**Kick-off memo: ultrasound-guided needle insertion robot, on a cart**

Research groups in prostate brachytherapy guide needle and ultrasound probe by hand, and can't repeat a path. They need a robot that moves both. We'll build 10 a year. Parts and outside work should stay below 12,000 euros each, without probe and scanner.

**Given**
- Probe: 445 mm long, handle 32 mm and shaft 16 mm across, up to 0.5 kg with its cable.
- Template grid: 13 x 13 holes, 5 mm apart, above the probe.
- A hole is chosen between insertions, never during one.

**Motion**
- Probe: at least 180 mm of travel at 20 mm/s, against 20 N. Its image plane must be able to follow the needle.
- Needle: at most 2.5 mm across, at least 80 mm beyond the grid at 12 mm/s, against 10 N at the point. It moves independently of the probe.
- The needle's tip bends at least 75 degrees on command.
- With the probe in place, the needle should reach all 169 holes.

**Safety**
- Insertion stops by itself before the needle pushes with 35 N.
- No slide pushes with more than 100 N, even if the electronics fail.
- Without power, either slide can be drawn back by hand with at most 120 N.
- One latching stop cuts all motors; the needle's depth stays known.

**Cart and supply**
- One person rolls it between rooms: at most 40 kg.
- Parked, with everything on it: within 850 x 600 mm, and 1,450 mm high.
- Working deck 750 to 1,000 mm above the floor; a pull-out place for a 440 x 150 mm keyboard.
- 24 V and 30 W for the robot, from a double-insulated mains supply.
- Laboratory use at 15 to 30 degrees C, dry apart from some gel.

**Design reasoning**

**What has to move, and when**

1. **Power only what moves during an insertion.** That is the probe, the needle and its tip. Hole choice spans 60 x 60 mm but happens once per needle. Two more motors with drivers would spend the cost aim on it, so column, row and probe roll are set by hand.

2. **Two parallel slides, not one on the other.** A needle slide on the probe carriage would be compact, but each probe sweep would drag the needle through tissue. The probe slide therefore lies on the deck. The needle slide stands behind it on a higher beam, and its stage reaches forward over the probe.

**Frame and cart**

3. **Slotted aluminium profile.** The lower beam is 428 mm long and the upper 600 mm, both 50.8 x 25.4 mm and lying flat. Their two top slots straddle each rail, so cleats and stop dogs clamp anywhere. Four posts carry the upper beam.

4. **Thin sheet, stiffened locally.** Deck and shelves are 1.2 mm steel. At 3 mm they would add 0.40 m² x 1.8 mm x 7.85 x 3 = 17 kg to a 30 kg machine and break the 40 kg limit. Two folded ribs tie three of the posts to the lower beam, and 3 mm plates spread the caster loads.

**Pushing without hurting**

5. **Screw inside the rail.** Each milled 6061 rail has 45-degree ways and a trough for a 6.35 mm screw of 2 mm lead. The screw's axis lies 24 - 19.25 = 4.75 mm above the ways' centre. Beside a bought 27 mm ball-guide block, a 10 mm nut would sit at least 18.5 mm off centre. PTFE pads run dry, and a gib takes up their wear. The price is friction.

6. **Motors.** At an assumed 40% screw efficiency:
   - Probe, 40 N rated: 40 x 0.002 / (2π x 0.4) = 0.032 N m, against the stepper's 0.32 N m holding torque. Its speed is 10 turns a second.
   - Needle, 60 N rated: 0.048 N m, against the gearmotor's 0.17 N m. Its encoder gives the depth.

7. **A nut that lets go.** The gearmotor could push 0.17 x 2π x 0.4 / 0.002 = 214 N. Each bronze nut is therefore held in its carriage by three ball plungers, set to release at 48 N (probe) or 73 N (needle). The 624 bearings take 120 N. A load cell would cost more and depend on electronics.

8. **Springs as the needle's force limit.** The needle pushes against two springs of 0.15 N/mm, wound open so that they start without tension, and stretched 38 to 46 mm. That gives 2 x 0.15 x 38 = 11.4 N to 2 x 0.15 x 46 = 13.8 N, above the 10 N of tissue load and below the 15 N at which the needle should buckle. Over the fine micrometer's full 50 mm they would reach 26 N, so its travel is cut to 8 mm. A harder push lifts the micrometer off a stop bolt with a built-in switch, and insertion stops.

**A stage that hangs forward**

9. **One roller takes the roll.** The stage, about 3.25 kg, hangs up to about 152 mm from the rail: 32 N x 0.152 m = 4.9 N m. A bearing on the beam's front face, 25 mm below the ways, takes this as about 200 N. A second 534 mm rail would also do it, but would have to be aligned. The roller's post is eccentric and is turned until the stage stands upright.

10. **Column by pin, row by micrometer.** A sprung pin drops into one of 13 reamed holes at 5 mm pitch. Crossed-roller ways and 50 mm micrometers set height and fine depth. A tube on the fine micrometer's sleeve stops its thimble 8 mm back; wound fully back, it would leave the needle only 48 mm beyond the grid. The saddle is notched so that most of the height stroke lies below the top row.

**Needle, tendon and probe**

11. **Steerable needle.** It is a bought 2.0 mm nickel-titanium tube with ten notches. Each slit shuts at 8.5 degrees, so the tip stops at 85. The grid's 2.3 mm holes have 60-degree mouths that lead the point in.

12. **Tendon drive.** Stroke is 1.8 mm for the notches, 2.2 for stretch and 3 for slack: 7 mm. An 8 mm motor gives 0.00046 N m x 64 x 0.73 x 0.22 x 2π / 0.0005 m = 59 N at the spindle. Bending should need about 38 N, still to be tested.

13. **Probe cradle.** Two printed halves grip the handle. Easing two screws lets the probe roll until its image plane holds the needle.

**Wiring**

14. The stop breaks 24 V to all three motors. The servo board's 5 V branches off ahead of it, so the encoders keep counting. The moving stage's leads hang in a slack loop and continue in the beam's slot. The stepper unplugs at an in-line plug, the insertion motor at the servo board, and the tendon motor at its adapter board's header.

**Making ten a year**

No piece justifies a mould or die.
- Cart: laser-cut, folded and powder-coated steel.
- Frame: sawn profile and slices of angle.
- Rails, carriages, stage plates and micrometer brackets: milled 6061, anodised except for the carriages. All four ways of a rail are cut in one set-up.
- Roller post, couplings and preload nuts: turned stainless steel.
- Micrometer stop: turned acetal.
- Cradle, needle clamp and tendon holders: printed PETG. The grid is printed in resin.
- Bought: motors, screws with nuts, bearings, guides, micrometers, needle, probe and supply.

**Assembly and service**

1. Bolt up the cart; build the post frame aside and screw it down from below.
2. Clamp the rails, run on carriages with pads, gib and nut, then add bearing blocks, end plates and motors.
3. Fit template, cradle and probe.
4. Press the stop on the fine micrometer. Add cross slide and stage; turn the roller post until the stage is upright.
5. Fit tendon drive and needle, wire up, home the tendon, then the slides.

In service, two set screws in each carriage take up pad wear. Removing the tendon carriage's cap frees a bent tip without power.

**Check against the brief**

The model that follows doesn't yet have three things that are called for below: the reach to all 169 holes, a setting that turns the needle, and keyboard runners with enough travel. This holds up its release.

- Volume, 10 a year: met by processes without moulds or dies.
- Cost: not costed; parts and outside work have to be priced against the 12,000 euros before release. Hand-set axes, standard profile and mechanical force limits serve it.
- Probe travel: 205 mm between the stop dogs. The limit sensors halt the probe short of both, and may take at most (205 - 180) / 2 = 12.5 mm at each end, to be tested. Speed and force: 20 mm/s and 40 N rated, to be tested. The 0.5 kg payload: to be tested in the printed cradle. Image plane: met by hand for a straight needle, but not for a bent one outside the middle column. The tip bends straight down, while at the outer columns the plane tilts by up to atan(30 / 43.3) = 35 degrees in the rows reached now, and by atan(30 / 23.3) = 52 degrees in the lowest row. Needle clamp and tendon stop need a setting that turns the needle to match, which isn't in the model yet.
- Needle diameter: met, 2.0 mm. Independent motion: met at the holes that can be used.
- Needle depth: to be tested. It is 98 mm at the fine slide's front end and 98 - 8 = 90 mm at the micrometer's stop. The magnetic limit sensor halts the needle slide just short of its far stop dog, and may take at most 90 - 80 = 10 mm, to be tested.
- Needle speed and force: to be tested. Pad drag is estimated at 16 to 37 N, which leaves at least 23 N of the rated 60.
- Tip bend: 85 degrees by geometry, to be tested.
- **All 169 holes: missed.** An estimated 59 can be used with the probe in place. The height stroke reaches nine rows, and needle plate and tendon carriage meet the cradle at many lower and front holes. The nearest usable hole is √(43.3² + 30²) - 8 = 45 mm from the probe's surface, so targets near the probe depend on steering. The height stroke must reach 12 x 5 = 60 mm below the top row instead of 42, and needle drive and cradle must be laid out anew to pass each other at every hole; this may take a longer needle, which buckles sooner.
- Stop before 35 N: 11 to 14 N by spring rate, to be tested.
- 100 N limit: nuts set to 48 and 73 N, to be tested.
- Hand return: about 55 N (probe) and 89 to 110 N (needle) estimated, to be tested.
- Latching stop and known needle depth: met. The probe has no encoder and must be homed again; so must either slide once its nut has let go.
- Mass: met on an estimate of 30 kg.
- Parked size: met, about 740 x 510 x 1,290 mm, or 810 mm long with the probe run fully forward.
- Deck height: met, 860 mm. Keyboard: it fits the tray, which is 491 x 297 mm inside, but the pull-out is missed. Pulled out, 133 mm of it stands clear of the deck, so the last 17 mm of a 150 mm keyboard stays under the edge. The runners must travel 218 mm instead of 200.
- Supply: 24 V and double insulation met; 30 W to be tested. The supply can give 60 W.
- Environment: to be tested. The ways have no seals, so gel must be wiped off.

Other trade-offs: rear-pad wear shows an estimated 9 to 12 times larger at the needle. The straight needle should buckle at about 15 N, only 5 N above its load and 15 - 13.8 = 1.2 N above the hardest push at which insertion stops. A buckled needle can break in tissue, so both the buckling load and the springs' force have to be tested.

design.py (build123d, millimetres) builds the pieces and their assembly, and ends with product, the parts list, where each made piece names the folder of its shop programs. Its other words: bodies: what moves as one, the first standing still; joins: how the copies of a body hold; joints: a tree, each at 0 in the pose drawn; after: joints that move first; holds_by: the pair that keeps a setting, or hand, or load; stops: copies that meet at the end of a range; couples: gears, screws, belts and cables; followers: pushed along until they touch; springs: their two ends; cables: drawn only; order: each copy with the way it comes from, and how far; show: about six seconds of the product at work; flexes: a piece that bends as the hinge; yearly: how many are made in a year; spec: the ratings, loads, sizes and flows of such a product; drives: what moves each axis; tools: tool points with their payload; unit: two parts of one bought reducer or screw; tolerances: datums, sizes and fits that matter, by piece. Part 1 of 4:

FILE: design.py
"""Ultrasound-guided needle insertion robot for prostate brachytherapy, on its cart.

x runs toward the patient from the left end of the lower beam; heights are given from the deck.
"""
import math
from collections import defaultdict, namedtuple

from build123d import *


X, Y, Z = (1, 0, 0), (0, 1, 0), (0, 0, 1)
NX, NY, NZ = (-1, 0, 0), (0, -1, 0), (0, 0, -1)
BOTH = (-1, 1)
PITCH = {2: 0.4, 2.5: 0.45, 3: 0.5, 4: 0.7, 5: 0.8, 6: 1.0}
CLEAR = {2: 2.4, 2.5: 2.9, 3: 3.4, 4: 4.5, 5: 5.5, 6: 6.6, 8: 9}
CBORE = {2: 4.5, 3: 6, 4: 8}
DRILL_POINT = 0.3  # of the diameter, for 118 degrees
LEAD_IN = 0.4  # chamfer at each seat and spigot
FORMING_PILOT = 2.3  # for 2.9 thread-forming screws in a print

# kind: through, blind, pointed (with the drill's point), flat (flat bottom), tap (blind), tap through, ream (through), seat (reamed, blind), bore (bored, blind)
Holes = namedtuple("Holes", "at along d depth kind")
# A room between spans x, y and z, open toward one side, with upright corners of radius r
Pocket = namedtuple("Pocket", "x y z r open")


def about(size, middle=0):
    return (middle - size / 2, middle + size / 2)


def between(a, b):
    return (min(a, b), max(a, b))


def grid(xs, ys, zs):
    return [(x, y, z) for x in xs for y in ys for z in zs]


def tap_drill_depth(holes):
    return holes.depth + 3 * PITCH[holes.d]


# ---------------------------------------------------------------- cart
DECK_H = 860
CART_L, CART_W, CART_X, CART_Y = 645, 460, 155, 116
SHELF_Z = -440
BOTTOM_Z = -740
PAN_T, RIM_H, RIM_W, SKIRT_H = 1.2, 5, 14, 44
RIM_GAP = 0.6  # the rim is folded, so its corners are open mitres
LEG_W, LEG_T = 50, 1.5
PAN_L, PAN_W = CART_L - 2 * LEG_T, CART_W - 2 * LEG_T
LEG_H = RIM_H - BOTTOM_Z + SKIRT_H
BOLT_IN, BOLT_Z = 27, -23
LEG_ROW_D, LEG_ROW_Z = 7, [-428 + 25 * k for k in range(12)]
CABLE_HOLE_D, CABLE_HOLE = 50, (-104, -60)
HOLDER_BASE, HOLDER_EYE, SUPPLY_RUN_X, SUPPLY_RUN_Y = 12.5, 3.6, (-138, -124, -110), 255  # the 24 V leads hang under the deck
PILOT_D, PILOTS = 3, grid((-104, 104), (-PAN_W / 2,), (-8, -38))
CASTER_IN, CASTER_STEM, CASTER_STEM_L, CASTER_WHEEL = 48, 10, 18, 75  # the wheel swivels below the bottom shelf's skirt
GUSSET_W, GUSSET_T, GUSSET_OFF = 90, 3, 19  # spreads a caster's load over the thin shelf
STOP_D = 16  # stop button in the skirt at the operator's end
DECK_RIB_L, DECK_RIB_W, DECK_RIB_H = 416, 70, 35  # two channels under the deck tie the posts to the lower beam
KEYS_L, KEYS_W, KEYS_H, KEYS_Y, KEYS_Z = 494, 300, 28, 130, -113
RUNNER_T, RUNNER_H, RUNNER_Z, RUNNER_BACK, RUNNER_TRAVEL = 12.7, 35, -102, 4.6, 200
RUNNER_HOLES = (-120, 80)
HANGER_W, HANGER_LAP, HANGER_H = 40, 20, 118

# ---------------------------------------------------------------- frame: 25.4 T-slot series
CELL = 25.4
SLOT_W, SLOT_LIP, SLOT_ROOM, SLOT_DEEP, SLOT_FLOOR, CORE_D = 6.5, 2.2, 14.2, 8.2, 5.6, 5.2
GROOVES, GROOVE_W, GROOVE_DEEP, PROFILE_R = (5.8, 9.0), 1.5, 0.15, 1.5
POST_H = 310
LOWER_L, LOWER_Y = 428, 12.7
UPPER_L, UPPER_X, UPPER_Y, UPPER_Z = 600, -128, 199, 78
FRONT_Y, REAR_Y = UPPER_Y - 1.5 * CELL, UPPER_Y + 1.5 * CELL
POSTS = [(-79, FRONT_Y), (401, FRONT_Y), (117, REAR_Y), (381, REAR_Y)]
FEET = [(post, side) for post in POSTS for side in BOTH if (post, side) != (POSTS[1], 1)]
BRACKET_T, BRACKET_W, BRACKET_FAR = 6, 22, 16
FOOT_HOLES = (14, 14 + CELL)
DECK_BRACKETS = [(x, side) for side in BOTH for x in (42, 343)]
STRAP_L, STRAP_T = 36, 3
STRAPS = (UPPER_X + STRAP_L / 2, UPPER_X + UPPER_L - STRAP_L / 2)
NUT_W, NUT_T, NUT_END = 10.8, 4, 7

# ---------------------------------------------------------------- slides: x from the rail's motor end, z from its foot
PROBE_RAIL_L, PROBE_RAIL_X, PROBE_AT = 378, -11, 160
INSERT_RAIL_L, INSERT_RAIL_X, STAGE_X = 534, -47, 219
PROBE_BACK, PROBE_AHEAD = 115, 90  # stop dogs keep the handle off the motor mount, and limit the depth to suit the patient
INSERT_BACK, INSERT_AHEAD = 227, 48  # stop dogs mark home, and keep the needle plate off the template at any setting
RAIL_W, RAIL_H, RAIL_FOOT_W, RAIL_FOOT_H, RAIL_WEB = 21, 23.5, 19, 3, 12
WAY_Z, WAY_LAND, TROUGH_W, TROUGH_Z = 19.25, 0.5, 10.8, 18.4
RAIL_END_SCREWS = (5.5, 12.5)
AXIS_Z, SCREW_D, LEAD = 24, 6.35, 2
CAR_L, CAR_W, CAR_Z, CAR_TOP, CAR_CEILING = 51, 48, 15, 32, 25
PAD_L, PAD_W, PAD_T = 46, 6, 1.5
PEG_D, PEG_H, PEG_AT = 4, 1.5, 3.3
CAR_APEX = RAIL_W / 2 + WAY_LAND / 2 + PAD_T * math.sqrt(2)
GIB_BACK, GIB_ROOM, GIB_Z, GIB_LIP, GIB_PLAY = 15.7, 16, 14, 3, 0.04  # the rear vee is a gib, which takes up all play and the pads' wear
GIB_SCREWS, GIB_DIMPLE = (-15, 15), 1
DRIVE_NUT_L, DRIVE_NUT_W, DRIVE_NUT_Z, DRIVE_NUT_PLAY, DRIVE_NUT_LEAD = 16, 10, (19, 28.9), 0.1, (2, 1)
# Three ball plungers in 90 degree notches take the carriage along. They let go of the nut at PROBE_SLIP or INSERT_SLIP newtons, which limits
# the push on the patient, and lets a hand push either carriage back without power; the nut clicks in again when it is driven home
PLUNGERS, PLUNGER_Z, PLUNGER_RECESS, PROBE_SLIP, INSERT_SLIP = {-1: (0,), 1: (-4, 4)}, 28, 8, 48, 73
PLUNGER_L, BALL_D, BALL_OUT, PLUNGER_GAP = 9, 2.5, 0.7, 0.15
CAR_SCREWS = grid((-21, 21), (-18, 18), (CAR_TOP,))
CLEAT_L, CLEAT_H, CLEAT_Y, CLEAT_PITCH = 32, 6.5, (7, 19.5), 19
CLEAT_HEEL, CLEAT_RELIEF = 17, 0.5  # a cleat stands on its heel, and its screws draw the lip down on the rail's foot
PROBE_CLEATS = [(243, -1)]
DOG_X, DOG_Y, DOG_H, DOG_SWITCH = (-26, -16), (16.5, CELL), 23, (21, 18.5)  # the upright of a stop dog
INSERT_CLEATS = [(32, -1), (147, -1), (147, 1), (207, 1), (257, -1), (257, 1), (307, -1), (307, 1), (502, -1), (502, 1)]
BLOCK_T, BLOCK_W, BLOCK_Z, BLOCK_CORNER = 10, 36, (0.5, 32.5), 3
BOSS_D, BOSS_H, BOSS_PLAY = 16, 1.5, 0.04
BEARING_ID, BEARING_OD, BEARING_W, SHOULDER_D = 4, 13, 5, 10.5  # 624, good for 120 N along the screw
BUMPER_D, BUMPER_H, BUMPER_STEM, BUMPER_STEM_D = 7, 3, 2, 6.4
SWITCH_L, SWITCH_SUNK, MAGNET_D, MAGNET_H = 25, 0.5, 3, 3
MOUNT_L, MOUNT_W, MOUNT_H, FLANGE_T = 29, 34, 24, 9
MOUNT_SCREWS, MOUNT_SUNK = [(side * 12.5, 3.5) for side in BOTH], 5.2  # above the rail, where a straight driver reaches them; a bumper plugs the front one
MOTOR_W, MOTOR_PATTERN, MOTOR_PILOT, MOTOR_SHAFT, MOTOR_L, MOTOR_CORNER = 42, 31, 22, 5, 47, 4  # NEMA 17
MOTOR_FACE = -BLOCK_T - MOUNT_L
MOTOR_CAP, LAMINATIONS, STEPPER_SHAFT_L = 11, 10, 15
CLIP_X = -20
NECK_D, NECK_L, TAIL_D, TAIL_END, FLAT = 5.4, 1.5, 3, -23.5, 0.4
PRELOAD_L, PRELOAD_AF = 4, 7
COUPLING_D, COUPLING_L, COUPLING_X, COUPLING_SCREWS = 12, 20, -16.5, (3.5, 16.5)
ADAPTER_T, ADAPTER_BOSS, GEARHEAD_PILOT, GEARHEAD_CIRCLE = 3, 1.5, 8, 13
GEARMOTOR_D, GEARHEAD_L, CAN_L, ENCODER_L = 16, 24, 36, 7

# ---------------------------------------------------------------- manual stage: y from the saddle's front face
STAGE_L, STAGE_H, STAGE_Z, STAGE_T, SADDLE_T = 125, 108, 188, 10, 12
WAY_L, WAY_W, WAY_H, WAY_PAIR, WAY_GAP, WAY_HOLE_IN = 100, 8.3, 8, 18, 0.4, 3.5  # crossed-roller way, 3 mm rollers
WAY_HOLES, WAY_CORE, WAY_SUNK = (-37.5, -12.5, 12.5, 37.5), 3.3, 3.1  # size 3 x 100, as THK VR3: M4 threads whose core passes an M3 screw
WAY_ROOM, LIP_W = WAY_H + WAY_GAP, 8.5
LAND_H = WAY_H - WAY_GAP
FRONT_LAND, REAR_LAND = STAGE_L / 2 - LIP_W - WAY_PAIR, STAGE_H / 2 - LIP_W - WAY_PAIR
FINE_WAY_SHIFT, PLATFORM_WAY_SHIFT = 8.5, 11  # the rails of each way lie level at mid-stroke
STROKE, HEIGHT_READS, FINE_READS = 50, 8, 42
HEIGHT_COLLAR, SADDLE_NOTCH = 30, 30  # the bracket dips into the saddle, so that the needle comes down until its drive meets the cradle
HEIGHT_RANGE, FINE_RANGE = (HEIGHT_READS - STROKE, HEIGHT_READS), (-FINE_READS, STROKE - FINE_READS)
CHANNEL_W, FRONT_CHANNEL, REAR_CHANNEL, FRONT_RELIEF = 8, 18, 13, 30
SADDLE_EYE_D, SADDLE_EYE_Z = 8, 41
PIN_D, PIN_L, PIN_OUT, PIN_NECK_D, PIN_NECK_W, PRESS = 3, 14, 7.9, 2, 1.2, 0.02
# The fine axis's springs, wound open, hold 11 N at its front end and 14 N at the micrometer's stop. A harder push on the needle lifts the spindle off its anvil,
# which is a switch and stops the insertion; the stage gives at least FINE_GIVE meanwhile
SPRING_OD, SPRING_WIRE, SPRING_COILS, SPRING_FREE, SPRING_SPAN, FINE_GIVE = 7.5, 0.7, 50, 49, 98, 3
HEIGHT_POST_Z, HEIGHT_STOP_Z, FINE_PIN_X, POST_L = 50, 16, -54, 16
ANVIL_D, ANVIL_L, ANVIL_OUT, THRUST_SWITCH_L = 6, 8, 0.5, 20
MIC_STEM_D, MIC_STEM_L, MIC_SLEEVE_D, MIC_THIMBLE_D, MIC_SPINDLE_D = 12, 34, 18, 21, 8
MIC_REACH, MIC_THIMBLE_L, MIC_SLEEVE_L, MIC_PITCH = 94, 85, 62, 0.5
MIC_KNURL_L, MIC_SEAM = 43, 57
HOLDER_W, HOLDER_HEAD, HOLDER_BACK, PINCH_OFF = 22, 28, 13.5, 9.2
TONGUE_L, TONGUE_T, TONGUE_R, TONGUE_SCREWS = 16, 5, 3.5, (-6.7, 6.7)
HEIGHT_HOLDER_L, HEIGHT_HOLDER_OFF = 65, 16.5
FINE_HOLDER_L, FINE_HOLDER_OFF = 51, SADDLE_T + WAY_ROOM + STAGE_T / 2
MIC_STOP_L = MIC_REACH + 1 + ANVIL_OUT - FINE_HOLDER_L  # from the fine bracket to the thimble's edge, 8 back from the front end: the needle keeps 90 beyond the grid
DOWEL_L, SLIP = 10, 0.02

# ---------------------------------------------------------------- cross slide, between the insertion carriage and the stage: from the middle of the carriage's top
CROSS_X, CROSS_Y, CROSS_L, CROSS_T, CROSS_LIP, CROSS_RIB = (-29, 38), -23, 95, 10, 2, 1.5
SIDE_RAIL_X, SIDE_RAIL_HOLES, SIDE_BLOCK_L, SIDE_BLOCK_PITCH = 14, (-37.5, -12.5, 12.5, 37.5), 34.7, 15  # MGN12C
# A sprung pin drops into one reamed hole for each column of the template. The bar is set to the template once, in its slots
INDEX_X, INDEX_W, INDEX_L, INDEX_H, INDEX_STOP, INDEX_LUG, INDEX_SCREWS = 33, 8, 93, 6.5, (3, 10), 4, (-41, 41)
INDEX_D, INDEX_THREAD, INDEX_NOSE, INDEX_LIFT, INDEX_OVERRUN, INDEX_SET = 3, 6, 4, 3.5, 0.2, 1
# A ball bearing rolls on the upper beam's front face, and takes the roll of the overhung stage off the carriage's vees.
# Its post is drilled off centre, and is turned until it bears
ROLLER_ID, ROLLER_OD, ROLLER_W, ROLLER_Z, ROLLER_PRESS = 10, 22, 6, 95, 0.01  # 6900, on an m5 journal
ROLLER_POST_AF, ROLLER_SHOULDER, ROLLER_BORE, ROLLER_THROW, ROLLER_WASHER = 17, (13, 1), 6.4, 0.5, (12, 1.6)
ARM_L, ARM_H, ARM_X, ARM_T, ARM_GROOVE = 95, 60, (-31, 40), 12, 2  # stage adapter, which straddles both guide blocks
ARM_SCREWS, ARM_DOWELS = [(x, z) for x in (-16, 16) for z in (18, 48)], (18, 52)
WASHER_D, WASHER_T = 7, 0.5

# ---------------------------------------------------------------- needle drive: x along the needle, y up, z off the plate's face
NEEDLE_Y, NEEDLE_Z = LOWER_Y + 10, 167
PLATE_X, PLATE_H, PLATE_T, PLATE_SCREWS = (149, 359), 110, 6, (-46.5, 46.5)
SPARE_HOLE, STUD_L = (156, 20), 20
PLATE_LIP, PLATE_SKIN, PLATE_RIM, PLATE_RIB, PLATE_SPINE = 2, 2, 5, 12, 40  # the back is pocketed, and its lips sit over the platform's edges
NEEDLE_OFF, SPINDLE_OFF = 30, 24.3  # so the plate passes behind the probe's cradle when the needle stands over the probe
PLATE_Y = NEEDLE_Y + NEEDLE_OFF
SADDLE_Y = PLATE_Y + PLATE_T + STAGE_T + WAY_ROOM
BASE_BACK = SADDLE_Y + SADDLE_T + WAY_ROOM + STAGE_T
DROP = NEEDLE_Z - STAGE_Z
SADDLE_WAY_SHIFT = DROP + sum(HEIGHT_RANGE) / 2 + PLATFORM_WAY_SHIFT
HEIGHT_PIN_Z = DROP + HEIGHT_POST_Z - SPRING_SPAN
GUIDE_X, GUIDE_L, GUIDE_W, GUIDE_H = 52, 180, 12, 8  # MGN12
GUIDE_HOLES = [GUIDE_X + 12.5 + 25 * k for k in range(7)]
GUIDE_BLOCK_W, GUIDE_BLOCK_H, GUIDE_BLOCK_PATTERN = 27, 13, 20
TENDON_X, TIP_BEND = 198, 85
TENDON_PULL, TENDON_STRETCH, TENDON_SLACK = 1.8, 2.2, 3  # what the notches take, what the wire gives at full pull, and slack that the drive takes up
TENDON_STROKE = TENDON_PULL + TENDON_STRETCH + TENDON_SLACK
# A pin runs in a closed slot under the tendon carriage; the drive homes against its slack end
STOP_PIN_D, STOP_PIN_L, STOP_PIN_IN, STOP_PIN_X, STOP_WALL = 4, 20, 2.5, -1.5, 2.1
SPLIT = 0.3  # half the gap that a cap's screws draw on
SEAT_X, SEAT_L, SEAT_W, SEAT_TOP, SEAT_CHEEK = 129, 43, 25.4, 14.5, 3
SEAT_PILLAR_L, SEAT_PILLAR_W, SEAT_SCREW_Y = 15, 39, 15.5
TMOTOR_D, TMOTOR_X, TMOTOR_L, TMOTOR_ENCODER, SPINDLE_D, SPINDLE_L = 8, 155, 44, 10, 3, 52
TMOTOR_NOSE = (4.5, 4.5)
SLED_L, SLED_W, SLED_T, SLED_PILLAR_L, SLED_PILLAR_W, SLED_SCREW_Y = 36, 31, 7, 11, 47, 19
BRASS_NUT_L, BRASS_NUT_W = 6, 7
CAP_EAR, CAP_H, SLED_CAP_H = 3, 8, 9.5
CRIMP_D, CRIMP_L, TENDON_WAY = 4, 6, 1.2  # a sleeve is crimped on the tendon, and lies under the carriage's cap; taking the cap off lets the tip spring straight
CLAMP_X, CLAMP_L, CLAMP_W, CLAMP_WEB, CLAMP_EAR, CLAMP_JAW = 333, 29, 34, 19, 3, 6.5
CLAMP_SCREWS, CLAMP_DOWELS = [(x, y) for x in (-6.5, 6.5) for y in (-13, 13)], (-10.5, 10.5)
NEEDLE_X, NEEDLE_L, NEEDLE_D, NEEDLE_BORE, NEEDLE_BEVEL = 283, 188, 2, 1.5, 60
# Ten T-shaped notches lie close to the point. Their slits shut at TIP_BEND, so that no load bends the spine further than 7% of strain,
# which nickel-titanium springs back from; straight, it bears 15 N on the point
NOTCH_SLIT, NOTCH_W, NOTCH_H, NOTCH_R, NOTCH_DEEP, NOTCHES = 0.25, 0.8, 0.4, 0.15, 1.3, [172.3 + 1.1 * k for k in range(10)]
TENDON_D, TENDON_OFF, WELD_X = 0.3, 0.55, (183.2, 184.6)  # two wires, laser-welded straight into a slot in the heel of the bevel

# ---------------------------------------------------------------- probe, cradle and template
HANDLE_D, SHAFT_D = 32, 16
CRADLE_H, CRADLE_L, CRADLE_FRONT, CRADLE_FLANGE, CRADLE_EAR, CRADLE_EAR_Y = 26, 34, -22, 2.5, 3.5, -29.5
CRADLE_AXIS = CRADLE_H + SPLIT
EAR_SCREWS, EAR_RECESS = [(11, -26), (-11, 20.5)], 5.5  # the rear one is sunk in the wall, so that the needle plate passes
EAR_BOSS_D, EAR_BOSS_H = 6.5, 1  # makes room for the insert of the front screw
END_X, END_L, END_Y, END_T, END_RIB, LINER_T = 403.5, 50.8, (-51, 33), 6.35, 6, 2.5
END_PITCH, END_SUNK = 27, (9, 2)
TEMPLATE_W, TEMPLATE_T, TEMPLATE_FOOT, TEMPLATE_LEG, TEMPLATE_BAR = 66, 11, 5.65, 7, (32, 39)
GRID_N, GRID_PITCH, GRID_D = 13, 5, 2.3
GRID_MOUTH, GRID_CONE = 4.5, 60  # leads the needle's point into each hole
GRID_TOP = NEEDLE_Z - CELL - END_T
GRID_RIM = (TEMPLATE_W - (GRID_N - 1) * GRID_PITCH) / 2
TEMPLATE_SCREWS, TEMPLATE_PIN = [(17, -41.5), (-19, CELL / 2)], (-14, -40)

# ---------------------------------------------------------------- boards
BOARD_L, BOARD_W, BOARD_T, BOARD_X, BOARD_TRAY_T, BOARD_SPACER = 54, 44, 1.6, -23, 5, 7
BOARD_HOLES = [(x, y) for x in (-23.5, 23.5) for y in (-18.5, 18.5)]
TAB_T = 4
SOCKETS = {"encoder": (-21, 0), "motor": (-12.6, 0), "limits": (22.5, 0), "tendon": (12, 17.5), "host": (-2.2, 17.5), "supply": (-14, 17.5)}
SOCKET_TOP, SOCKET_PITCH = BOARD_T + 6, 2  # JST PH and XH, Hirose DF11: no two sockets take the same plug
FLEX_BOARD_L, FLEX_BOARD_W, HEADER_Y, HEADER_H = 20, 16, 4.2, 16.5
CONTROLLER, BRICK = (96, 190, 64), (128, 56, 37)
CONTROLLER_SOCKETS = {"supply": -30, "serial": -10, "limits": 10, "motor": 30}


# ================================================================ features, used inside a BuildPart
def block(x, y, z, mode=Mode.ADD):
    with Locations((sum(x) / 2, sum(y) / 2, sum(z) / 2)):
        Box(x[1] - x[0], y[1] - y[0], z[1] - z[0], mode=mode)


def rods(points, along, d, length, mode=Mode.ADD):
    with Locations(*[Plane(p, z_dir=along) for p in points]):
        Cylinder(d / 2, length, align=(Align.CENTER, Align.CENTER, Align.MIN), mode=mode)


def lead_in(points, along, d):
    with Locations(*[Plane(p, z_dir=along) for p in points]):
        Cone(d / 2 + LEAD_IN, d / 2, LEAD_IN, align=(Align.CENTER, Align.CENTER, Align.MIN), mode=Mode.SUBTRACT)


def spigot(tip, inward, d, length):
    r = (d - BOSS_PLAY) / 2
    revolve(outline(Plane(tip, x_dir=inward, z_dir=Y), [(0, 0), (0, r - LEAD_IN), (LEAD_IN, r), (length, r), (length, 0)]), Axis(tip, inward))


def drill(*patterns):
    for h in patterns:
        rods(h.at, h.along, h.d, h.depth, Mode.SUBTRACT)
        if h.kind in ("ream", "seat", "bore"):
            lead_in(h.at, h.along, h.d)
        if h.kind == "tap":
            rods(h.at, h.along, h.d - PITCH[h.d], tap_drill_depth(h), Mode.SUBTRACT)
        if h.kind in ("pointed", "seat"):
            with Locations(*[Plane(p, z_dir=h.along).offset(h.depth) for p in h.at]):
                Cone(h.d / 2, 0, DRILL_POINT * h.d, align=(Align.CENTER, Align.CENTER, Align.MIN), mode=Mode.SUBTRACT)


def sink(*pockets):
    for p in pockets:
        room = Solid.make_box(*(b - a for a, b in (p.x, p.y, p.z)), Plane((p.x[0], p.y[0], p.z[0])))
        add(room.fillet(p.r, room.edges().filter_by(Axis((0, 0, 0), p.open))) if p.r else room, mode=Mode.SUBTRACT)


def outline(plane, points):
    """A sketch through corners (u, v), or (u, v, radius) where they are rounded."""
    with BuildSketch() as sketch:
        with BuildLine():
            Polyline(*[p[:2] for p in points], close=True)
        make_face()
        for radius in {p[2] for p in points if len(p) > 2}:
            spots = [p for p in points if p[2:] == (radius,)]
            fillet([v for v in sketch.vertices() if any(math.dist(p[:2], (v.X, v.Y)) < 1e-6 for p in spots)], radius)
    return plane * sketch.sketch


def prism(plane, points, length, mode=Mode.ADD):
    extrude(outline(plane, points), length, dir=plane.z_dir, mode=mode)


def turn(points, mode=Mode.ADD):
    """Revolves corners (radius, z) about z."""
    revolve(outline(Plane.XZ, points), Axis.Z, mode=mode)


def turn_x(points, mode=Mode.ADD):
    """Revolves corners (x, radius) about x."""
    revolve(outline(Plane.XY, points), Axis.X, mode=mode)


def mirrored(half):
    return half + [(-p[0], *p[1:]) for p in reversed(half) if p[0]]


def octagon(w, corner):
    return mirrored([(w / 2 - corner, -w / 2), (w / 2, corner - w / 2), (w / 2, w / 2 - corner), (w / 2 - corner, w / 2)])


def hexagon(af):
    return [(af / math.sqrt(3) * math.cos(k * math.pi / 3), af / math.sqrt(3) * math.sin(k * math.pi / 3)) for k in range(6)]


def bent_angle(a, b, t):
    """Section of a sheet folded once, inside radius t, with the outer corner at the origin."""
    return [(0, 0, 2 * t), (a, 0), (a, t), (t, t, t), (t, b), (0, b)]


# ================================================================ cart
RIM_FLAT = RIM_W - 2 * PAN_T * math.tan(math.pi / 8)
PAN_IN = RIM_W + RIM_H + PAN_T * math.tan(math.pi / 8)
RIM_SECTION = [(0, -SKIRT_H), (0, RIM_H, 2 * PAN_T), (RIM_W, RIM_H, 2 * PAN_T), (RIM_W + RIM_H, 0, PAN_T), (PAN_IN + 1, 0), (PAN_IN + 1, -PAN_T),
               (RIM_W + RIM_H - PAN_T * math.tan(math.pi / 8), -PAN_T, 2 * PAN_T), (RIM_W - PAN_T * math.tan(math.pi / 8), RIM_H - PAN_T, PAN_T),
               (PAN_T, RIM_H - PAN_T, PAN_T), (PAN_T, -SKIRT_H)]
# (distance in from the skirt's face, how far the flange stops short of the corner there)
RIM_ENDS = [(PAN_IN + 1, PAN_IN + RIM_GAP), (RIM_FLAT - 1, PAN_IN + RIM_GAP), (RIM_FLAT - 1, RIM_FLAT - 1 + RIM_GAP), (3, 3 + RIM_GAP), (0, 3 + RIM_GAP)]
SKIRT_BOLTS = ([Holes(grid(about(CART_L - 2 * BOLT_IN), (s * PAN_W / 2,), (BOLT_Z,)), (0, -s, 0), CLEAR[8], PAN_T, "through") for s in BOTH]
               + [Holes(grid((s * PAN_L / 2,), about(CART_W - 2 * BOLT_IN), (BOLT_Z,)), (-s, 0, 0), CLEAR[8], PAN_T, "through") for s in BOTH])
DECK_SCREWS = ([(x + side * (CELL / 2 + off), y) for (x, y), side in FEET for off in FOOT_HOLES]
               + [(x, LOWER_Y + side * (CELL + BRACKET_FAR)) for x, side in DECK_BRACKETS])
DECK_HOLES = [*SKIRT_BOLTS,
              Holes([(x - CART_X, y - CART_Y, 0) for x, y in DECK_SCREWS], NZ, CLEAR[4], PAN_T, "through"),
              Holes([(CABLE_HOLE[0] - CART_X, CABLE_HOLE[1] - CART_Y, 0)], NZ, CABLE_HOLE_D, PAN_T, "through"),
              Holes(PILOTS, Y, PILOT_D, PAN_T, "through"),
              Holes([(-PAN_L / 2, 0, BOLT_Z)], X, STOP_D + 0.3, PAN_T, "through")]
DECK_RIBS = (POSTS[2][0] - CELL / 2 - FOOT_HOLES[1], POSTS[3][0] - CELL / 2 - FOOT_HOLES[0])
RIB_SCREWS = {(x, y): rib for x, y in DECK_SCREWS for rib in DECK_RIBS if abs(x - rib) < DECK_RIB_W / 2}
DECK_RIB_HOLES = Holes(sorted({(round(x - rib, 1), round(y - CART_Y, 1), 0) for (x, y), rib in RIB_SCREWS.items()}), NZ, CLEAR[4], LEG_T, "through")
CASTERS = grid(about(CART_L - 2 * CASTER_IN), about(CART_W - 2 * CASTER_IN), (0,))
BOTTOM_HOLES = [*SKIRT_BOLTS, Holes(CASTERS, NZ, CASTER_STEM + 0.5, PAN_T, "through")]


def rim_flange(length, reach):
    with BuildPart() as p:
        prism(Plane.YZ.offset(-length / 2), [(u - reach, *rest) for u, *rest in RIM_SECTION], length)
        prism(Plane.XY.offset(-SKIRT_H), mirrored([(length / 2 - short, u - reach) for u, short in RIM_ENDS]), SKIRT_H + RIM_H, Mode.INTERSECT)
    return p.part


def pan(holes):
    long_side, short_side = rim_flange(PAN_L, PAN_W / 2), rim_flange(PAN_W, PAN_L / 2)
    with BuildPart() as p:
        block(about(PAN_L - 2 * PAN_IN), about(PAN_W - 2 * PAN_IN), (-PAN_T, 0))
        add([long_side, Rot(Z=180) * long_side, Rot(Z=90) * short_side, Rot(Z=270) * short_side])
        drill(*holes)
    return p.part


def make_deck():
    return pan(DECK_HOLES)


def make_shelf():
    return pan(SKIRT_BOLTS)


def make_bottom_shelf():
    return pan(BOTTOM_HOLES)


def make_deck_rib():
    """Has the holes of both ribs."""
    half = DECK_RIB_W / 2
    with BuildPart() as p:
        prism(Plane.XZ.offset(-DECK_RIB_L / 2), mirrored([(half, 0, 2 * LEG_T), (half, -DECK_RIB_H), (half - LEG_T, -DECK_RIB_H), (half - LEG_T, -LEG_T, LEG_T)]), DECK_RIB_L)
        drill(DECK_RIB_HOLES)
    return p.part


GUSSET_HOLE = Holes([(-GUSSET_OFF, -GUSSET_OFF, GUSSET_T)], NZ, CASTER_STEM + 0.5, GUSSET_T, "through")


def make_caster_plate():
    with BuildPart() as p:
        with BuildSketch():
            RectangleRounded(GUSSET_W, GUSSET_W, 2 * GUSSET_T)
        extrude(amount=GUSSET_T)
        drill(GUSSET_HOLE)
    return p.part


LEG_BOLT_Z = [level + BOLT_Z - RIM_H for level in (0, SHELF_Z, BOTTOM_Z)]
LEG_ROW = [z - RIM_H for z in LEG_ROW_Z]


def make_right_leg():
    with BuildPart() as p:
        prism(Plane.XY.offset(-LEG_H), bent_angle(LEG_W, LEG_W, LEG_T), LEG_H)
        drill(Holes(grid((BOLT_IN,), (0,), LEG_BOLT_Z), Y, CLEAR[8], LEG_T, "through"),
              Holes(grid((0,), (BOLT_IN,), LEG_BOLT_Z), X, CLEAR[8], LEG_T, "through"),
              Holes(grid((BOLT_IN,), (0,), LEG_ROW), Y, LEG_ROW_D, LEG_T, "through"))
    return p.part


def make_left_leg():
    right = make_right_leg()
    with BuildPart() as p:
        add(right)
        mirror(about=Plane((0, 0, 0), z_dir=(1, -1, 0)), mode=Mode.REPLACE)
    return p.part


HANGER_HOLE = -RUNNER_Z - PAN_T


def make_hanger():
    with BuildPart() as p:
        prism(Plane.XY.offset(-HANGER_W / 2), bent_angle(HANGER_H, HANGER_LAP, LEG_T), HANGER_W)
        drill(Holes([(HANGER_HOLE, 0, 0)], Y, CLEAR[4], LEG_T, "through"))
    return p.part


KEYS_SHORT = 2 * PAN_T + RIM_GAP
KEYS_HOLES = [Holes(grid((s * KEYS_L / 2,), RUNNER_HOLES, (RUNNER_Z - KEYS_Z,)), (-s, 0, 0), CLEAR[4], PAN_T, "through") for s in BOTH]


def make_keyboard_tray():
    with BuildPart() as p:
        block(about(KEYS_L - 4 * PAN_T), about(KEYS_W - 4 * PAN_T), (0, PAN_T))
        for way, length, reach in ((X, KEYS_L, KEYS_W), (NX, KEYS_L, KEYS_W), (Y, KEYS_W, KEYS_L), (NY, KEYS_W, KEYS_L)):
            side = Plane((0, 0, 0), x_dir=Vector(Z).cross(Vector(way)), z_dir=way).offset(KEYS_SHORT - length / 2)
            prism(side, [(u - reach / 2, *rest) for u, *rest in bent_angle(4 * PAN_T, KEYS_H, PAN_T)], length - 2 * KEYS_SHORT)
        drill(*KEYS_HOLES)
    return p.part


# ================================================================ frame
def slot_points():
    """One T-slot, in the face at v = CELL / 2."""
    face, knee = CELL / 2, SLOT_DEEP - (SLOT_ROOM - SLOT_FLOOR) / 2
    return mirrored([(SLOT_W / 2, face + 1), (SLOT_W / 2, face - SLOT_LIP), (SLOT_ROOM / 2, face - SLOT_LIP),
                     (SLOT_ROOM / 2, face - knee), (SLOT_FLOOR / 2, face - SLOT_DEEP)])


def profile_section(cells):
    """The 25.4 x 25.4 or 50.8 x 25.4 T-slot section."""
    middles = [(k - (cells - 1) / 2) * CELL for k in range(cells)]
    faces = [Pos(u, 0) * Rot(Z=a) for u in middles for a in (0, 180)] + [Pos(middles[0], 0) * Rot(Z=90), Pos(middles[-1], 0) * Rot(Z=270)]
    slot = outline(Plane.XY, slot_points())
    grooves = [outline(Plane.XY, [(s * u - GROOVE_W, CELL / 2 + GROOVE_DEEP), (s * u, CELL / 2 - GROOVE_DEEP), (s * u + GROOVE_W, CELL / 2 + GROOVE_DEEP)])
               for u in GROOVES for s in BOTH]
    room = outline(Plane.XY, mirrored([(3.2, -10.4), (3.2, -7.8), (8.2, -2.8), (8.2, 2.8), (3.2, 7.8), (3.2, 10.4)]))
    with BuildSketch() as section:
        RectangleRounded(cells * CELL, CELL, PROFILE_R)
        add([place * cut for place in faces for cut in (slot, *grooves)], mode=Mode.SUBTRACT)
        with Locations(*[(u, 0) for u in middles]):
            Circle(CORE_D / 2, mode=Mode.SUBTRACT)
        if cells == 2:
            add(room, mode=Mode.SUBTRACT)
    return section.sketch


def profile(cells, length):
    with BuildPart() as p:
        extrude(Plane.YZ * profile_section(cells), length, dir=X)
    return p.part


def make_post():
    return profile(1, POST_H)


def make_lower_beam():
    return profile(2, LOWER_L)


def make_upper_beam():
    return profile(2, UPPER_L)


FOOT_BRACKET_HOLES = [Holes(grid((0,), FOOT_HOLES, (BRACKET_T,)), NZ, 4, BRACKET_T, "tap through"),
                      Holes(grid((0,), (BRACKET_T,), FOOT_HOLES), NY, CLEAR[6], BRACKET_T, "through")]
BRACKET_SLOT_HOLE = Holes([(0, BRACKET_T, CELL / 2)], NY, CLEAR[6], BRACKET_T, "through")
DECK_BRACKET_HOLES = [Holes([(0, BRACKET_FAR, BRACKET_T)], NZ, 4, BRACKET_T, "tap through"), BRACKET_SLOT_HOLE]
BEAM_BRACKET_HOLES = [Holes([(0, BRACKET_FAR, BRACKET_T)], NZ, CLEAR[6], BRACKET_T, "through"), BRACKET_SLOT_HOLE]


def bracket_section(leg):
    return [(0, 0), (leg, 0), (leg, BRACKET_T, 3), (BRACKET_T, BRACKET_T, 1.2), (BRACKET_T, leg, 3), (0, leg)]


def bracket(leg, width, holes):
    with BuildPart() as p:
        prism(Plane.YZ.offset(-width / 2), bracket_section(leg), width)
        drill(*holes)
    return p.part


def make_foot_bracket():
    return bracket(2 * CELL, CELL, FOOT_BRACKET_HOLES)


def make_deck_bracket():
    return bracket(CELL, BRACKET_W, DECK_BRACKET_HOLES)


def make_beam_bracket():
    return bracket(CELL, BRACKET_W, BEAM_BRACKET_HOLES)


STRAP_HOLES = Holes(grid((0,), about(CELL), (STRAP_T,)), NZ, CLEAR[6], STRAP_T, "through")


def make_joining_plate():
    with BuildPart() as p:
        with BuildSketch():
            RectangleRounded(STRAP_L, 2 * CELL, PROFILE_R)
        extrude(amount=STRAP_T)
        drill(STRAP_HOLES)
    return p.part


# ================================================================ slides
RAIL_SECTION = mirrored([(RAIL_FOOT_W / 2, 0), (RAIL_FOOT_W / 2, RAIL_FOOT_H), (RAIL_WEB / 2, RAIL_FOOT_H),
                         (RAIL_WEB / 2, WAY_Z - WAY_LAND / 2 - (RAIL_W - RAIL_WEB) / 2), (RAIL_W / 2, WAY_Z - WAY_LAND / 2), (RAIL_W / 2, WAY_Z + WAY_LAND / 2),
                         (RAIL_W / 2 - (RAIL_H - WAY_Z - WAY_LAND / 2), RAIL_H), (TROUGH_W / 2, RAIL_H), (TROUGH_W / 2, TROUGH_Z)])


def rail_holes(length):
    return [Holes(grid((x,), (0,), RAIL_END_SCREWS), way, 3, 6.5, "tap") for x, way in ((0, X), (length, NX))]


def rail(length):
    with BuildPart() as p:
        prism(Plane.YZ, RAIL_SECTION, length)
        drill(*rail_holes(length))
    return p.part


def make_probe_rail():
    return rail(PROBE_RAIL_L)


def make_insertion_rail():
    return rail(INSERT_RAIL_L)


CAR_LIP, CAR_EAVE = CAR_APEX - (WAY_Z - CAR_Z), CAR_APEX - (CAR_CEILING - WAY_Z)
CAR_TUNNEL = Pocket(about(CAR_L + 12), about(DRIVE_NUT_W + DRIVE_NUT_PLAY), (CAR_CEILING, DRIVE_NUT_Z[1] + DRIVE_NUT_PLAY), 0, NZ)
CAR_RUN_OUT = Pocket(about(DRIVE_NUT_L + 2), CAR_TUNNEL.y, (CAR_TUNNEL.z[1], PLUNGER_Z + 2.2), 2, NZ)
PLUNGER_HOLES = {s: [Holes(grid(xs, (s * CAR_W / 2,), (PLUNGER_Z,)), (0, -s, 0), CLEAR[4], PLUNGER_RECESS, "flat"),
                     Holes(grid(xs, (s * (CAR_W / 2 - PLUNGER_RECESS),), (PLUNGER_Z,)), (0, -s, 0), 4, CAR_W / 2 - PLUNGER_RECESS - CAR_TUNNEL.y[1], "tap through")]
                 for s, xs in PLUNGERS.items()}
CAR_HOLES = [Holes(CAR_SCREWS, NZ, 3, 7, "tap"), *PLUNGER_HOLES[-1], *PLUNGER_HOLES[1],
             Holes(grid(GIB_SCREWS, (CAR_W / 2,), (WAY_Z,)), NY, 3, CAR_W / 2 - GIB_ROOM, "tap through")]
MAGNET_HOLES = [Holes([(s * CAR_L / 2, *DOG_SWITCH)], (-s, 0, 0), MAGNET_D + 0.1, MAGNET_H, "pointed") for s in BOTH]
FRONT_PEG, REAR_PEG = (Holes([(0, s * (CAR_APEX - PEG_AT / math.sqrt(2)), WAY_Z + PEG_AT / math.sqrt(2))], (0, s, 1), PEG_D, PEG_H + 0.3, kind) for s, kind in zip(BOTH, ("flat", "pointed")))
CAR_FOOT = GIB_Z - GIB_LIP


def make_carriage():
    with BuildPart() as p:
        block(about(CAR_L), about(CAR_W), (CAR_Z, CAR_TOP))
        block(about(CAR_L), (CAR_LIP, CAR_W / 2), (CAR_FOOT, CAR_Z))
        prism(Plane.YZ.offset(-CAR_L / 2), [(-CAR_LIP, GIB_Z), (-CAR_LIP, CAR_Z), (-CAR_APEX, WAY_Z), (-CAR_EAVE, CAR_CEILING), (GIB_ROOM, CAR_CEILING), (GIB_ROOM, GIB_Z)], CAR_L, Mode.SUBTRACT)
        sink(CAR_TUNNEL, CAR_RUN_OUT)
        drill(*CAR_HOLES, *MAGNET_HOLES, FRONT_PEG)
    return p.part


GIB_DIMPLES = Holes(grid(GIB_SCREWS, (GIB_BACK,), (WAY_Z,)), NY, 3.1, GIB_DIMPLE, "flat")


def make_gib():
    """Carries the rear pad; its two set screws press it to the rail, and take it along by their tips."""
    with BuildPart() as p:
        block(about(PAD_L), (CAR_LIP, GIB_BACK), (GIB_Z, CAR_CEILING - GIB_PLAY))
        prism(Plane.YZ.offset(-PAD_L / 2), [(CAR_LIP, CAR_Z), (CAR_APEX, WAY_Z), (CAR_LIP, 2 * WAY_Z - CAR_Z)], PAD_L, Mode.SUBTRACT)
        drill(GIB_DIMPLES, REAR_PEG)
    return p.part


PAD_STEP = Pocket(about(PAD_L + 10), (PAD_T, PAD_W + 4), (PAD_T, PAD_W), 0, Z)


def make_pad():
    """Lines one vee of a carriage; its peg takes it along, and the rail shuts it in."""
    with BuildPart() as p:
        block(about(PAD_L), (0, PAD_W), (0, PAD_W))
        sink(PAD_STEP)
        spigot((0, PEG_AT, -PEG_H), Z, PEG_D, PEG_H)
    return p.part


CLEAT_STEPS = [Pocket(about(CLEAT_L + 12), (CLEAT_Y[0] - 4, RAIL_FOOT_W / 2 + 0.1), (0, RAIL_FOOT_H), 0, NZ),
               Pocket(about(CLEAT_L + 12), (CLEAT_Y[0], CLEAT_HEEL), (0, CLEAT_RELIEF), 0, NZ)]
CLEAT_HOLES = Holes(grid(about(CLEAT_PITCH), (CELL / 2,), (0,)), Z, 4.3, CLEAT_H, "through")


def make_cleat():
    with BuildPart() as p:
        block(about(CLEAT_L), CLEAT_Y, (0, CLEAT_H))
        sink(*CLEAT_STEPS)
        drill(CLEAT_HOLES)
    return p.part


DOG_STEPS = [step._replace(x=(DOG_X[0] - 6, step.x[1])) for step in CLEAT_STEPS]
DOG_TOP = [Pocket((DOG_X[1], CLEAT_L / 2 + 8), (CLEAT_Y[0] - 8, CELL + 8), (CLEAT_H, DOG_H), 0, Z),
           Pocket((DOG_X[0] - 8, DOG_X[1] + 8), (CLEAT_Y[0] - 8, DOG_Y[0]), (CLEAT_H, DOG_H), 0, Z)]
DOG_THREAD = Holes([(DOG_X[0], *DOG_SWITCH)], X, 5, DOG_X[1] - DOG_X[0], "tap through")


def make_stop_dog():
    """A cleat with an upright: it carries a limit sensor, stops the carriage, and is set anywhere along the beam's slot."""
    with BuildPart() as p:
        block((DOG_X[0], CLEAT_L / 2), (CLEAT_Y[0], DOG_Y[1]), (0, DOG_H))
        sink(*DOG_STEPS, *DOG_TOP)
        drill(CLEAT_HOLES, DOG_THREAD)
    return p.part


BLOCK_OUTLINE = mirrored([(BLOCK_W / 2, BLOCK_Z[0]), (BLOCK_W / 2, BLOCK_Z[1] - BLOCK_CORNER), (BLOCK_W / 2 - BLOCK_CORNER, BLOCK_Z[1])])
BOSS_FACE = -BLOCK_T - BOSS_H


def block_holes(out):
    """What both ends of a slide have; the rail's end is at x = 0, and out is the side away from it."""
    inward = (-out, 0, 0)
    return [Holes(grid((out * BLOCK_T,), (0,), RAIL_END_SCREWS), inward, CLEAR[3], BLOCK_T, "through"),
            Holes(grid((out * BLOCK_T,), (0,), RAIL_END_SCREWS), inward, CBORE[3], 3.2, "flat"),
            Holes([(0, 0, AXIS_Z)], (out, 0, 0), SHOULDER_D, BLOCK_T + BOSS_H * (out < 0), "through")]


BLOCK_MOUNT_SCREWS = [(0, y, AXIS_Z + z) for y, z in MOUNT_SCREWS]
BEARING_BLOCK_HOLES = [*block_holes(-1),
                       Holes([(0, 0, AXIS_Z)], NX, BEARING_OD, BEARING_W, "bore"),
                       Holes([(BOSS_FACE, 0, AXIS_Z)], X, BEARING_OD, BEARING_W, "bore"),
                       Holes(BLOCK_MOUNT_SCREWS, NX, CLEAR[3], BLOCK_T, "through"),
                       Holes(BLOCK_MOUNT_SCREWS, NX, CBORE[3], MOUNT_SUNK, "flat")]
BUMPER_AT = BLOCK_MOUNT_SCREWS[0]
END_PLATE_HOLES = [*block_holes(1), Holes([(0, 0, AXIS_Z)], X, BEARING_OD, BEARING_W + 0.5, "bore"), Holes([BUMPER_AT], X, CBORE[3], BUMPER_STEM + 0.5, "flat")]

def make_bearing_block():
    with BuildPart() as p:
        prism(Plane.YZ.offset(-BLOCK_T), BLOCK_OUTLINE, BLOCK_T)
        spigot((BOSS_FACE, 0, AXIS_Z), X, BOSS_D, BOSS_H)
        drill(*BEARING_BLOCK_HOLES)
    return p.part


def make_end_plate():
    with BuildPart() as p:
        prism(Plane.YZ, BLOCK_OUTLINE, BLOCK_T)
        drill(*END_PLATE_HOLES)
    return p.part


# The mount and the motors have the screw's axis as their x, the couplings and preload nuts as their z.
FLANGE_BACK = MOTOR_FACE + FLANGE_T
MOTOR_SCREWS = grid((FLANGE_BACK,), about(MOTOR_PATTERN), about(MOTOR_PATTERN))
MOUNT_HOLES = [Holes([(-BLOCK_T, 0, 0)], NX, BOSS_D, MOUNT_L, "ream"),
               Holes([(-BLOCK_T, y, z) for y, z in MOUNT_SCREWS], NX, 3, 6, "tap"),
               Holes([(MOTOR_FACE, 0, 0)], X, MOTOR_PILOT, 2.3, "bore"),
               Holes([(MOTOR_FACE, y, z) for _, y, z in MOTOR_SCREWS], X, CLEAR[3], FLANGE_T, "through"),
               Holes([(CLIP_X, -MOUNT_W / 2, 0)], Y, 3, MOUNT_W / 2 - BOSS_D / 2 + 0.5, "tap through"),
               Holes([(COUPLING_X - COUPLING_SCREWS[0], MOUNT_W / 2, 0)], NY, 5, MOUNT_W / 2, "through")]  # reaches the coupling's set screw


def make_motor_mount():
    with BuildPart() as p:
        prism(Plane.YZ.offset(MOTOR_FACE), octagon(MOTOR_W, MOTOR_CORNER), FLANGE_T)
        block((FLANGE_BACK, -BLOCK_T), about(MOUNT_W), about(MOUNT_H))
        drill(*MOUNT_HOLES)
    return p.part


GEARHEAD_SCREWS = [(ADAPTER_BOSS, GEARHEAD_CIRCLE / 2 * math.cos(a), GEARHEAD_CIRCLE / 2 * math.sin(a)) for a in (math.radians(90 + 120 * k) for k in range(3))]
GEARMOTOR_PLATE_HOLES = [Holes([(-ADAPTER_T, 0, 0)], X, GEARHEAD_PILOT, ADAPTER_T + ADAPTER_BOSS, "ream"),
                         Holes(GEARHEAD_SCREWS, NX, CLEAR[2], ADAPTER_T + ADAPTER_BOSS, "through"),
                         Holes(GEARHEAD_SCREWS, NX, 4, 2, "flat"),
                         Holes([(0, y, z) for _, y, z in MOTOR_SCREWS], NX, 3, ADAPTER_T, "tap through")]


def make_gearmotor_plate():
    with BuildPart() as p:
        prism(Plane.YZ.offset(-ADAPTER_T), octagon(MOTOR_W, MOTOR_CORNER), ADAPTER_T)
        spigot((ADAPTER_BOSS, 0, 0), NX, MOTOR_PILOT, ADAPTER_BOSS)
        drill(*GEARMOTOR_PLATE_HOLES)
    return p.part


COUPLING_STEP = COUPLING_X - TAIL_END + 0.3
COUPLING_EDGE = 0.4
COUPLING_HOLES = Holes(grid((0,), (COUPLING_D / 2,), COUPLING_SCREWS), NY, 3, COUPLING_D / 2, "tap through")


def coupling(shaft):
    r, c = COUPLING_D / 2, COUPLING_EDGE
    with BuildPart() as p:
        turn([(TAIL_D / 2, 0), (r - c, 0), (r, c), (r, COUPLING_L - c), (r - c, COUPLING_L), (TAIL_D / 2, COUPLING_L)])
        drill(Holes([(0, 0, COUPLING_L)], NZ, shaft, COUPLING_L - COUPLING_STEP, "seat"), COUPLING_HOLES)
        lead_in([(0, 0, 0)], Z, TAIL_D)
    return p.part


def make_stepper_coupling():
    return coupling(MOTOR_SHAFT)


def make_gearmotor_coupling():
    return coupling(TAIL_D)


PRELOAD_NOSE, PRELOAD_NOSE_D = 0.6, 5.6
PRELOAD_THREAD = Holes([(0, 0, 0)], Z, BEARING_ID, PRELOAD_L, "tap through")


def make_preload_nut():
    with BuildPart() as p:
        prism(Plane.XY.offset(PRELOAD_NOSE), hexagon(PRELOAD_AF), PRELOAD_L - PRELOAD_NOSE)
        rods([(0, 0, 0)], Z, PRELOAD_NOSE_D, PRELOAD_NOSE)
        drill(PRELOAD_THREAD)
    return p.part


# ================================================================ manual stage
# Saddle: origin on its front face, midway across and STAGE_H / 2 below its top. Platform and base: origin in the middle of the face that carries their ways.
FRONT_FIXED, FRONT_MOVING = FRONT_LAND + WAY_HOLE_IN, FRONT_LAND + WAY_PAIR - WAY_HOLE_IN
REAR_FIXED, REAR_MOVING = REAR_LAND + WAY_HOLE_IN, REAR_LAND + WAY_PAIR - WAY_HOLE_IN
SADDLE_Z = (SADDLE_WAY_SHIFT - WAY_L / 2, STAGE_H / 2)  # it reaches down behind the needle plate to carry its ways
PAST_L, PAST_H, PAST_SADDLE = about(STAGE_L + 24), about(STAGE_H + 24), (SADDLE_Z[0] - 12, SADDLE_Z[1] + 12)
FRONT_Y_SPAN, REAR_Y_SPAN = (-LAND_H, 0), (SADDLE_T, SADDLE_T + LAND_H)
STOP_SLOT_W = 5
SADDLE_FRONT = [*[Pocket(between(s * FRONT_LAND, s * PAST_L[1]), FRONT_Y_SPAN, PAST_SADDLE, 0, NY) for s in BOTH],
                *[Pocket(between(s * (FRONT_CHANNEL - CHANNEL_W / 2), s * FRONT_RELIEF), FRONT_Y_SPAN, PAST_SADDLE, 0, NY) for s in BOTH],
                Pocket(about(STOP_SLOT_W), FRONT_Y_SPAN, about(STROKE + PIN_D, DROP + HEIGHT_STOP_Z + sum(HEIGHT_RANGE) / 2), PIN_D / 2, NY),
                Pocket((PAST_L[0], -STAGE_L / 2 + TONGUE_L + 0.2), (0, TONGUE_T), about(HOLDER_W + 0.1), 3, NY)]
ANVIL_Z = STAGE_H / 2 - SADDLE_NOTCH
BRACKET_ROOM = Pocket(about(HOLDER_W + 1), (-LAND_H, SADDLE_T + 0.5), (ANVIL_Z, PAST_H[1]), 4, NY)
# Lighten the saddle, which hangs in front of its carriage
SADDLE_WINDOW = Pocket((45, 59), (-LAND_H, SADDLE_T + LAND_H), about(44), 4, NY)
LAND_RELIEFS = [Pocket(between(s * 6, s * FRONT_RELIEF), FRONT_Y_SPAN, (PAST_SADDLE[0], ANVIL_Z - 10), 4, NY) for s in BOTH]
FINE_STOP_X, FINE_TRAVEL = -17, (FINE_RANGE[0] - FINE_GIVE, FINE_RANGE[1])
SADDLE_REAR = [*[Pocket(PAST_L, REAR_Y_SPAN, between(s * REAR_LAND, end), 0, Y) for s, end in zip(BOTH, PAST_SADDLE)],
               *[Pocket(PAST_L, REAR_Y_SPAN, about(CHANNEL_W, s * REAR_CHANNEL), 0, Y) for s in BOTH],
               Pocket((FINE_STOP_X - FINE_TRAVEL[1] - PIN_D / 2, FINE_STOP_X - FINE_TRAVEL[0] + PIN_D / 2), REAR_Y_SPAN, about(STOP_SLOT_W), PIN_D / 2, Y)]
HEIGHT_AXIS_Y = HEIGHT_HOLDER_OFF - STAGE_T - WAY_ROOM
# The upper way bridges the bracket's notch, and has three screws
REAR_WAY_SCREWS = [(x, y, z) for x, y, z in grid([x + FINE_WAY_SHIFT for x in WAY_HOLES], (SADDLE_T,), about(2 * REAR_FIXED)) if z < ANVIL_Z or abs(x) > HOLDER_W / 2]
SADDLE_HOLES = [Holes(grid(about(2 * FRONT_FIXED), (0,), [z + SADDLE_WAY_SHIFT for z in WAY_HOLES]), Y, 3, 6, "tap"),
                Holes(REAR_WAY_SCREWS, NY, 3, 6, "tap"),
                Holes(grid((TONGUE_L / 2 - STAGE_L / 2,), (TONGUE_T,), TONGUE_SCREWS), Y, 3, SADDLE_T - TONGUE_T + LAND_H, "tap through"),
                Holes(grid(about(2 * FRONT_CHANNEL), (0,), (HEIGHT_PIN_Z,)), Y, PIN_D - PRESS, SADDLE_T, "ream"),
                Holes(grid((FINE_PIN_X,), (SADDLE_T,), about(2 * REAR_CHANNEL)), NY, PIN_D - PRESS, SADDLE_T, "ream"),
                Holes([(0, HEIGHT_AXIS_Y, ANVIL_Z)], NZ, ANVIL_D - PRESS, ANVIL_L - ANVIL_OUT, "seat"),
                Holes(grid(about(2 * FRONT_CHANNEL), (0,), (SADDLE_EYE_Z,)), Y, SADDLE_EYE_D, SADDLE_T, "through")]


def make_saddle():
    with BuildPart() as p:
        block(about(STAGE_L), (-LAND_H, SADDLE_T + LAND_H), SADDLE_Z)
        sink(*SADDLE_FRONT, *LAND_RELIEFS, BRACKET_ROOM, SADDLE_WINDOW, *SADDLE_REAR)
        drill(*SADDLE_HOLES)
    return p.part


PRELOAD_AT, TABLE_SUNK = (-22, 22), 4.4
# Each spring's free loop is drawn along its open channel with a hook, and a post is screwed through it from outside
PLATFORM_POSTS = Holes(grid(about(2 * FRONT_CHANNEL), (0,), (HEIGHT_POST_Z,)), NY, 3, STAGE_T, "tap through")
PLATFORM_WAY_SCREWS = grid(about(2 * FRONT_MOVING), (-STAGE_T,), [z + PLATFORM_WAY_SHIFT for z in WAY_HOLES])
PLATFORM_BACK = [Pocket(about(STAGE_L - 2 * LIP_W), (0, WAY_H), PAST_H, 0, Y),
                 *[Pocket(between(s * 7, s * 44), (-STAGE_T, 0), (-45, 33), 6, Y) for s in BOTH]]  # lightening windows
PLATFORM_FRONT = [Pocket(about(HOLDER_W + 0.1), (-STAGE_T, TONGUE_T - STAGE_T), (STAGE_H / 2 - TONGUE_L - 0.2, PAST_H[1]), 3, NY)]
PLATFORM_HOLES = [Holes(PLATFORM_WAY_SCREWS, Y, CLEAR[4], STAGE_T, "through"),
                  Holes(PLATFORM_WAY_SCREWS, Y, CBORE[4], TABLE_SUNK, "flat"),
                  Holes([(0, 0, HEIGHT_STOP_Z)], NY, PIN_D - PRESS, STAGE_T, "ream"), PLATFORM_POSTS,
                  Holes(grid(TONGUE_SCREWS, (0,), (STAGE_H / 2 - TONGUE_L / 2,)), NY, 3, STAGE_T - TONGUE_T, "tap through"),
                  Holes([(0, 0, PLATE_SCREWS[0])], NY, 4, STAGE_T, "tap through"),
                  Holes([(0, 0, PLATE_SCREWS[1])], NY, 4, STAGE_T - TONGUE_T, "tap through"),
                  Holes(grid((STAGE_L / 2,), (WAY_H / 2,), [z + PLATFORM_WAY_SHIFT for z in PRELOAD_AT]), NX, 3, LIP_W, "tap through")]


def make_platform():
    with BuildPart() as p:
        block(about(STAGE_L), (-STAGE_T, WAY_H), about(STAGE_H))
        sink(*PLATFORM_BACK, *PLATFORM_FRONT)
        drill(*PLATFORM_HOLES)
    return p.part


CROSS_Z = UPPER_Z + CELL + CAR_TOP
ARM_Z = CROSS_Z + CROSS_T + GUIDE_BLOCK_H
BASE_WINDOWS = [(-50, -24), (24, 38)]
BASE_POSTS = Holes(grid((FINE_PIN_X + SPRING_SPAN,), (0,), about(2 * REAR_CHANNEL)), Y, 3, STAGE_T, "tap through")
BASE_DOWELS = Holes([(0, STAGE_T, ARM_Z + z - STAGE_Z) for z in ARM_DOWELS], NY, PIN_D - PRESS, STAGE_T, "ream")
BASE_WAY_SCREWS = grid([x - FINE_WAY_SHIFT for x in WAY_HOLES], (STAGE_T,), about(2 * REAR_MOVING))
BASE_FRONT = [Pocket(PAST_L, (-WAY_H, 0), about(STAGE_H - 2 * LIP_W), 0, NY),
              *[Pocket(x, (0, STAGE_T), about(66), 6, NY) for x in BASE_WINDOWS]]  # lightening windows; the switch's lead leaves by the first
BASE_HOLES = [Holes(BASE_WAY_SCREWS, NY, CLEAR[4], STAGE_T, "through"),
              Holes(BASE_WAY_SCREWS, NY, CBORE[4], TABLE_SUNK, "flat"),
              Holes([(FINE_STOP_X, 0, 0)], Y, PIN_D - PRESS, STAGE_T, "ream"),
              Holes([(x, 0, ARM_Z + z - STAGE_Z) for x, z in ARM_SCREWS], Y, 5, STAGE_T, "tap through"),
              Holes(grid([x - FINE_WAY_SHIFT for x in PRELOAD_AT], (-WAY_H / 2,), (-STAGE_H / 2,)), Z, 3, LIP_W, "tap through"),
              Holes([(-STAGE_L / 2, STAGE_T / 2, 0)], X, ANVIL_D, STAGE_L / 2 + BASE_WINDOWS[0][0], "tap through"), BASE_POSTS, BASE_DOWELS]


def make_stage_base():
    with BuildPart() as p:
        block(about(STAGE_L), (-WAY_H, STAGE_T), about(STAGE_H))
        sink(*BASE_FRONT)
        drill(*BASE_HOLES)
    return p.part


# Micrometer brackets: z along the spindle from the plate's edge, y back from the front face.
SLIT_W = 1
HOLDER_FACE = [(-HOLDER_W / 2, -TONGUE_L, TONGUE_R), (HOLDER_W / 2, -TONGUE_L, TONGUE_R)]


def holder_steps(length, offset):
    return [Pocket(about(HOLDER_W + 16), (STAGE_T, offset + HOLDER_BACK), (-TONGUE_L - 8, length - HOLDER_HEAD), 0, Y),
            Pocket(about(HOLDER_W + 16), (TONGUE_T, STAGE_T), (-TONGUE_L - 8, 0), 0, Y)]
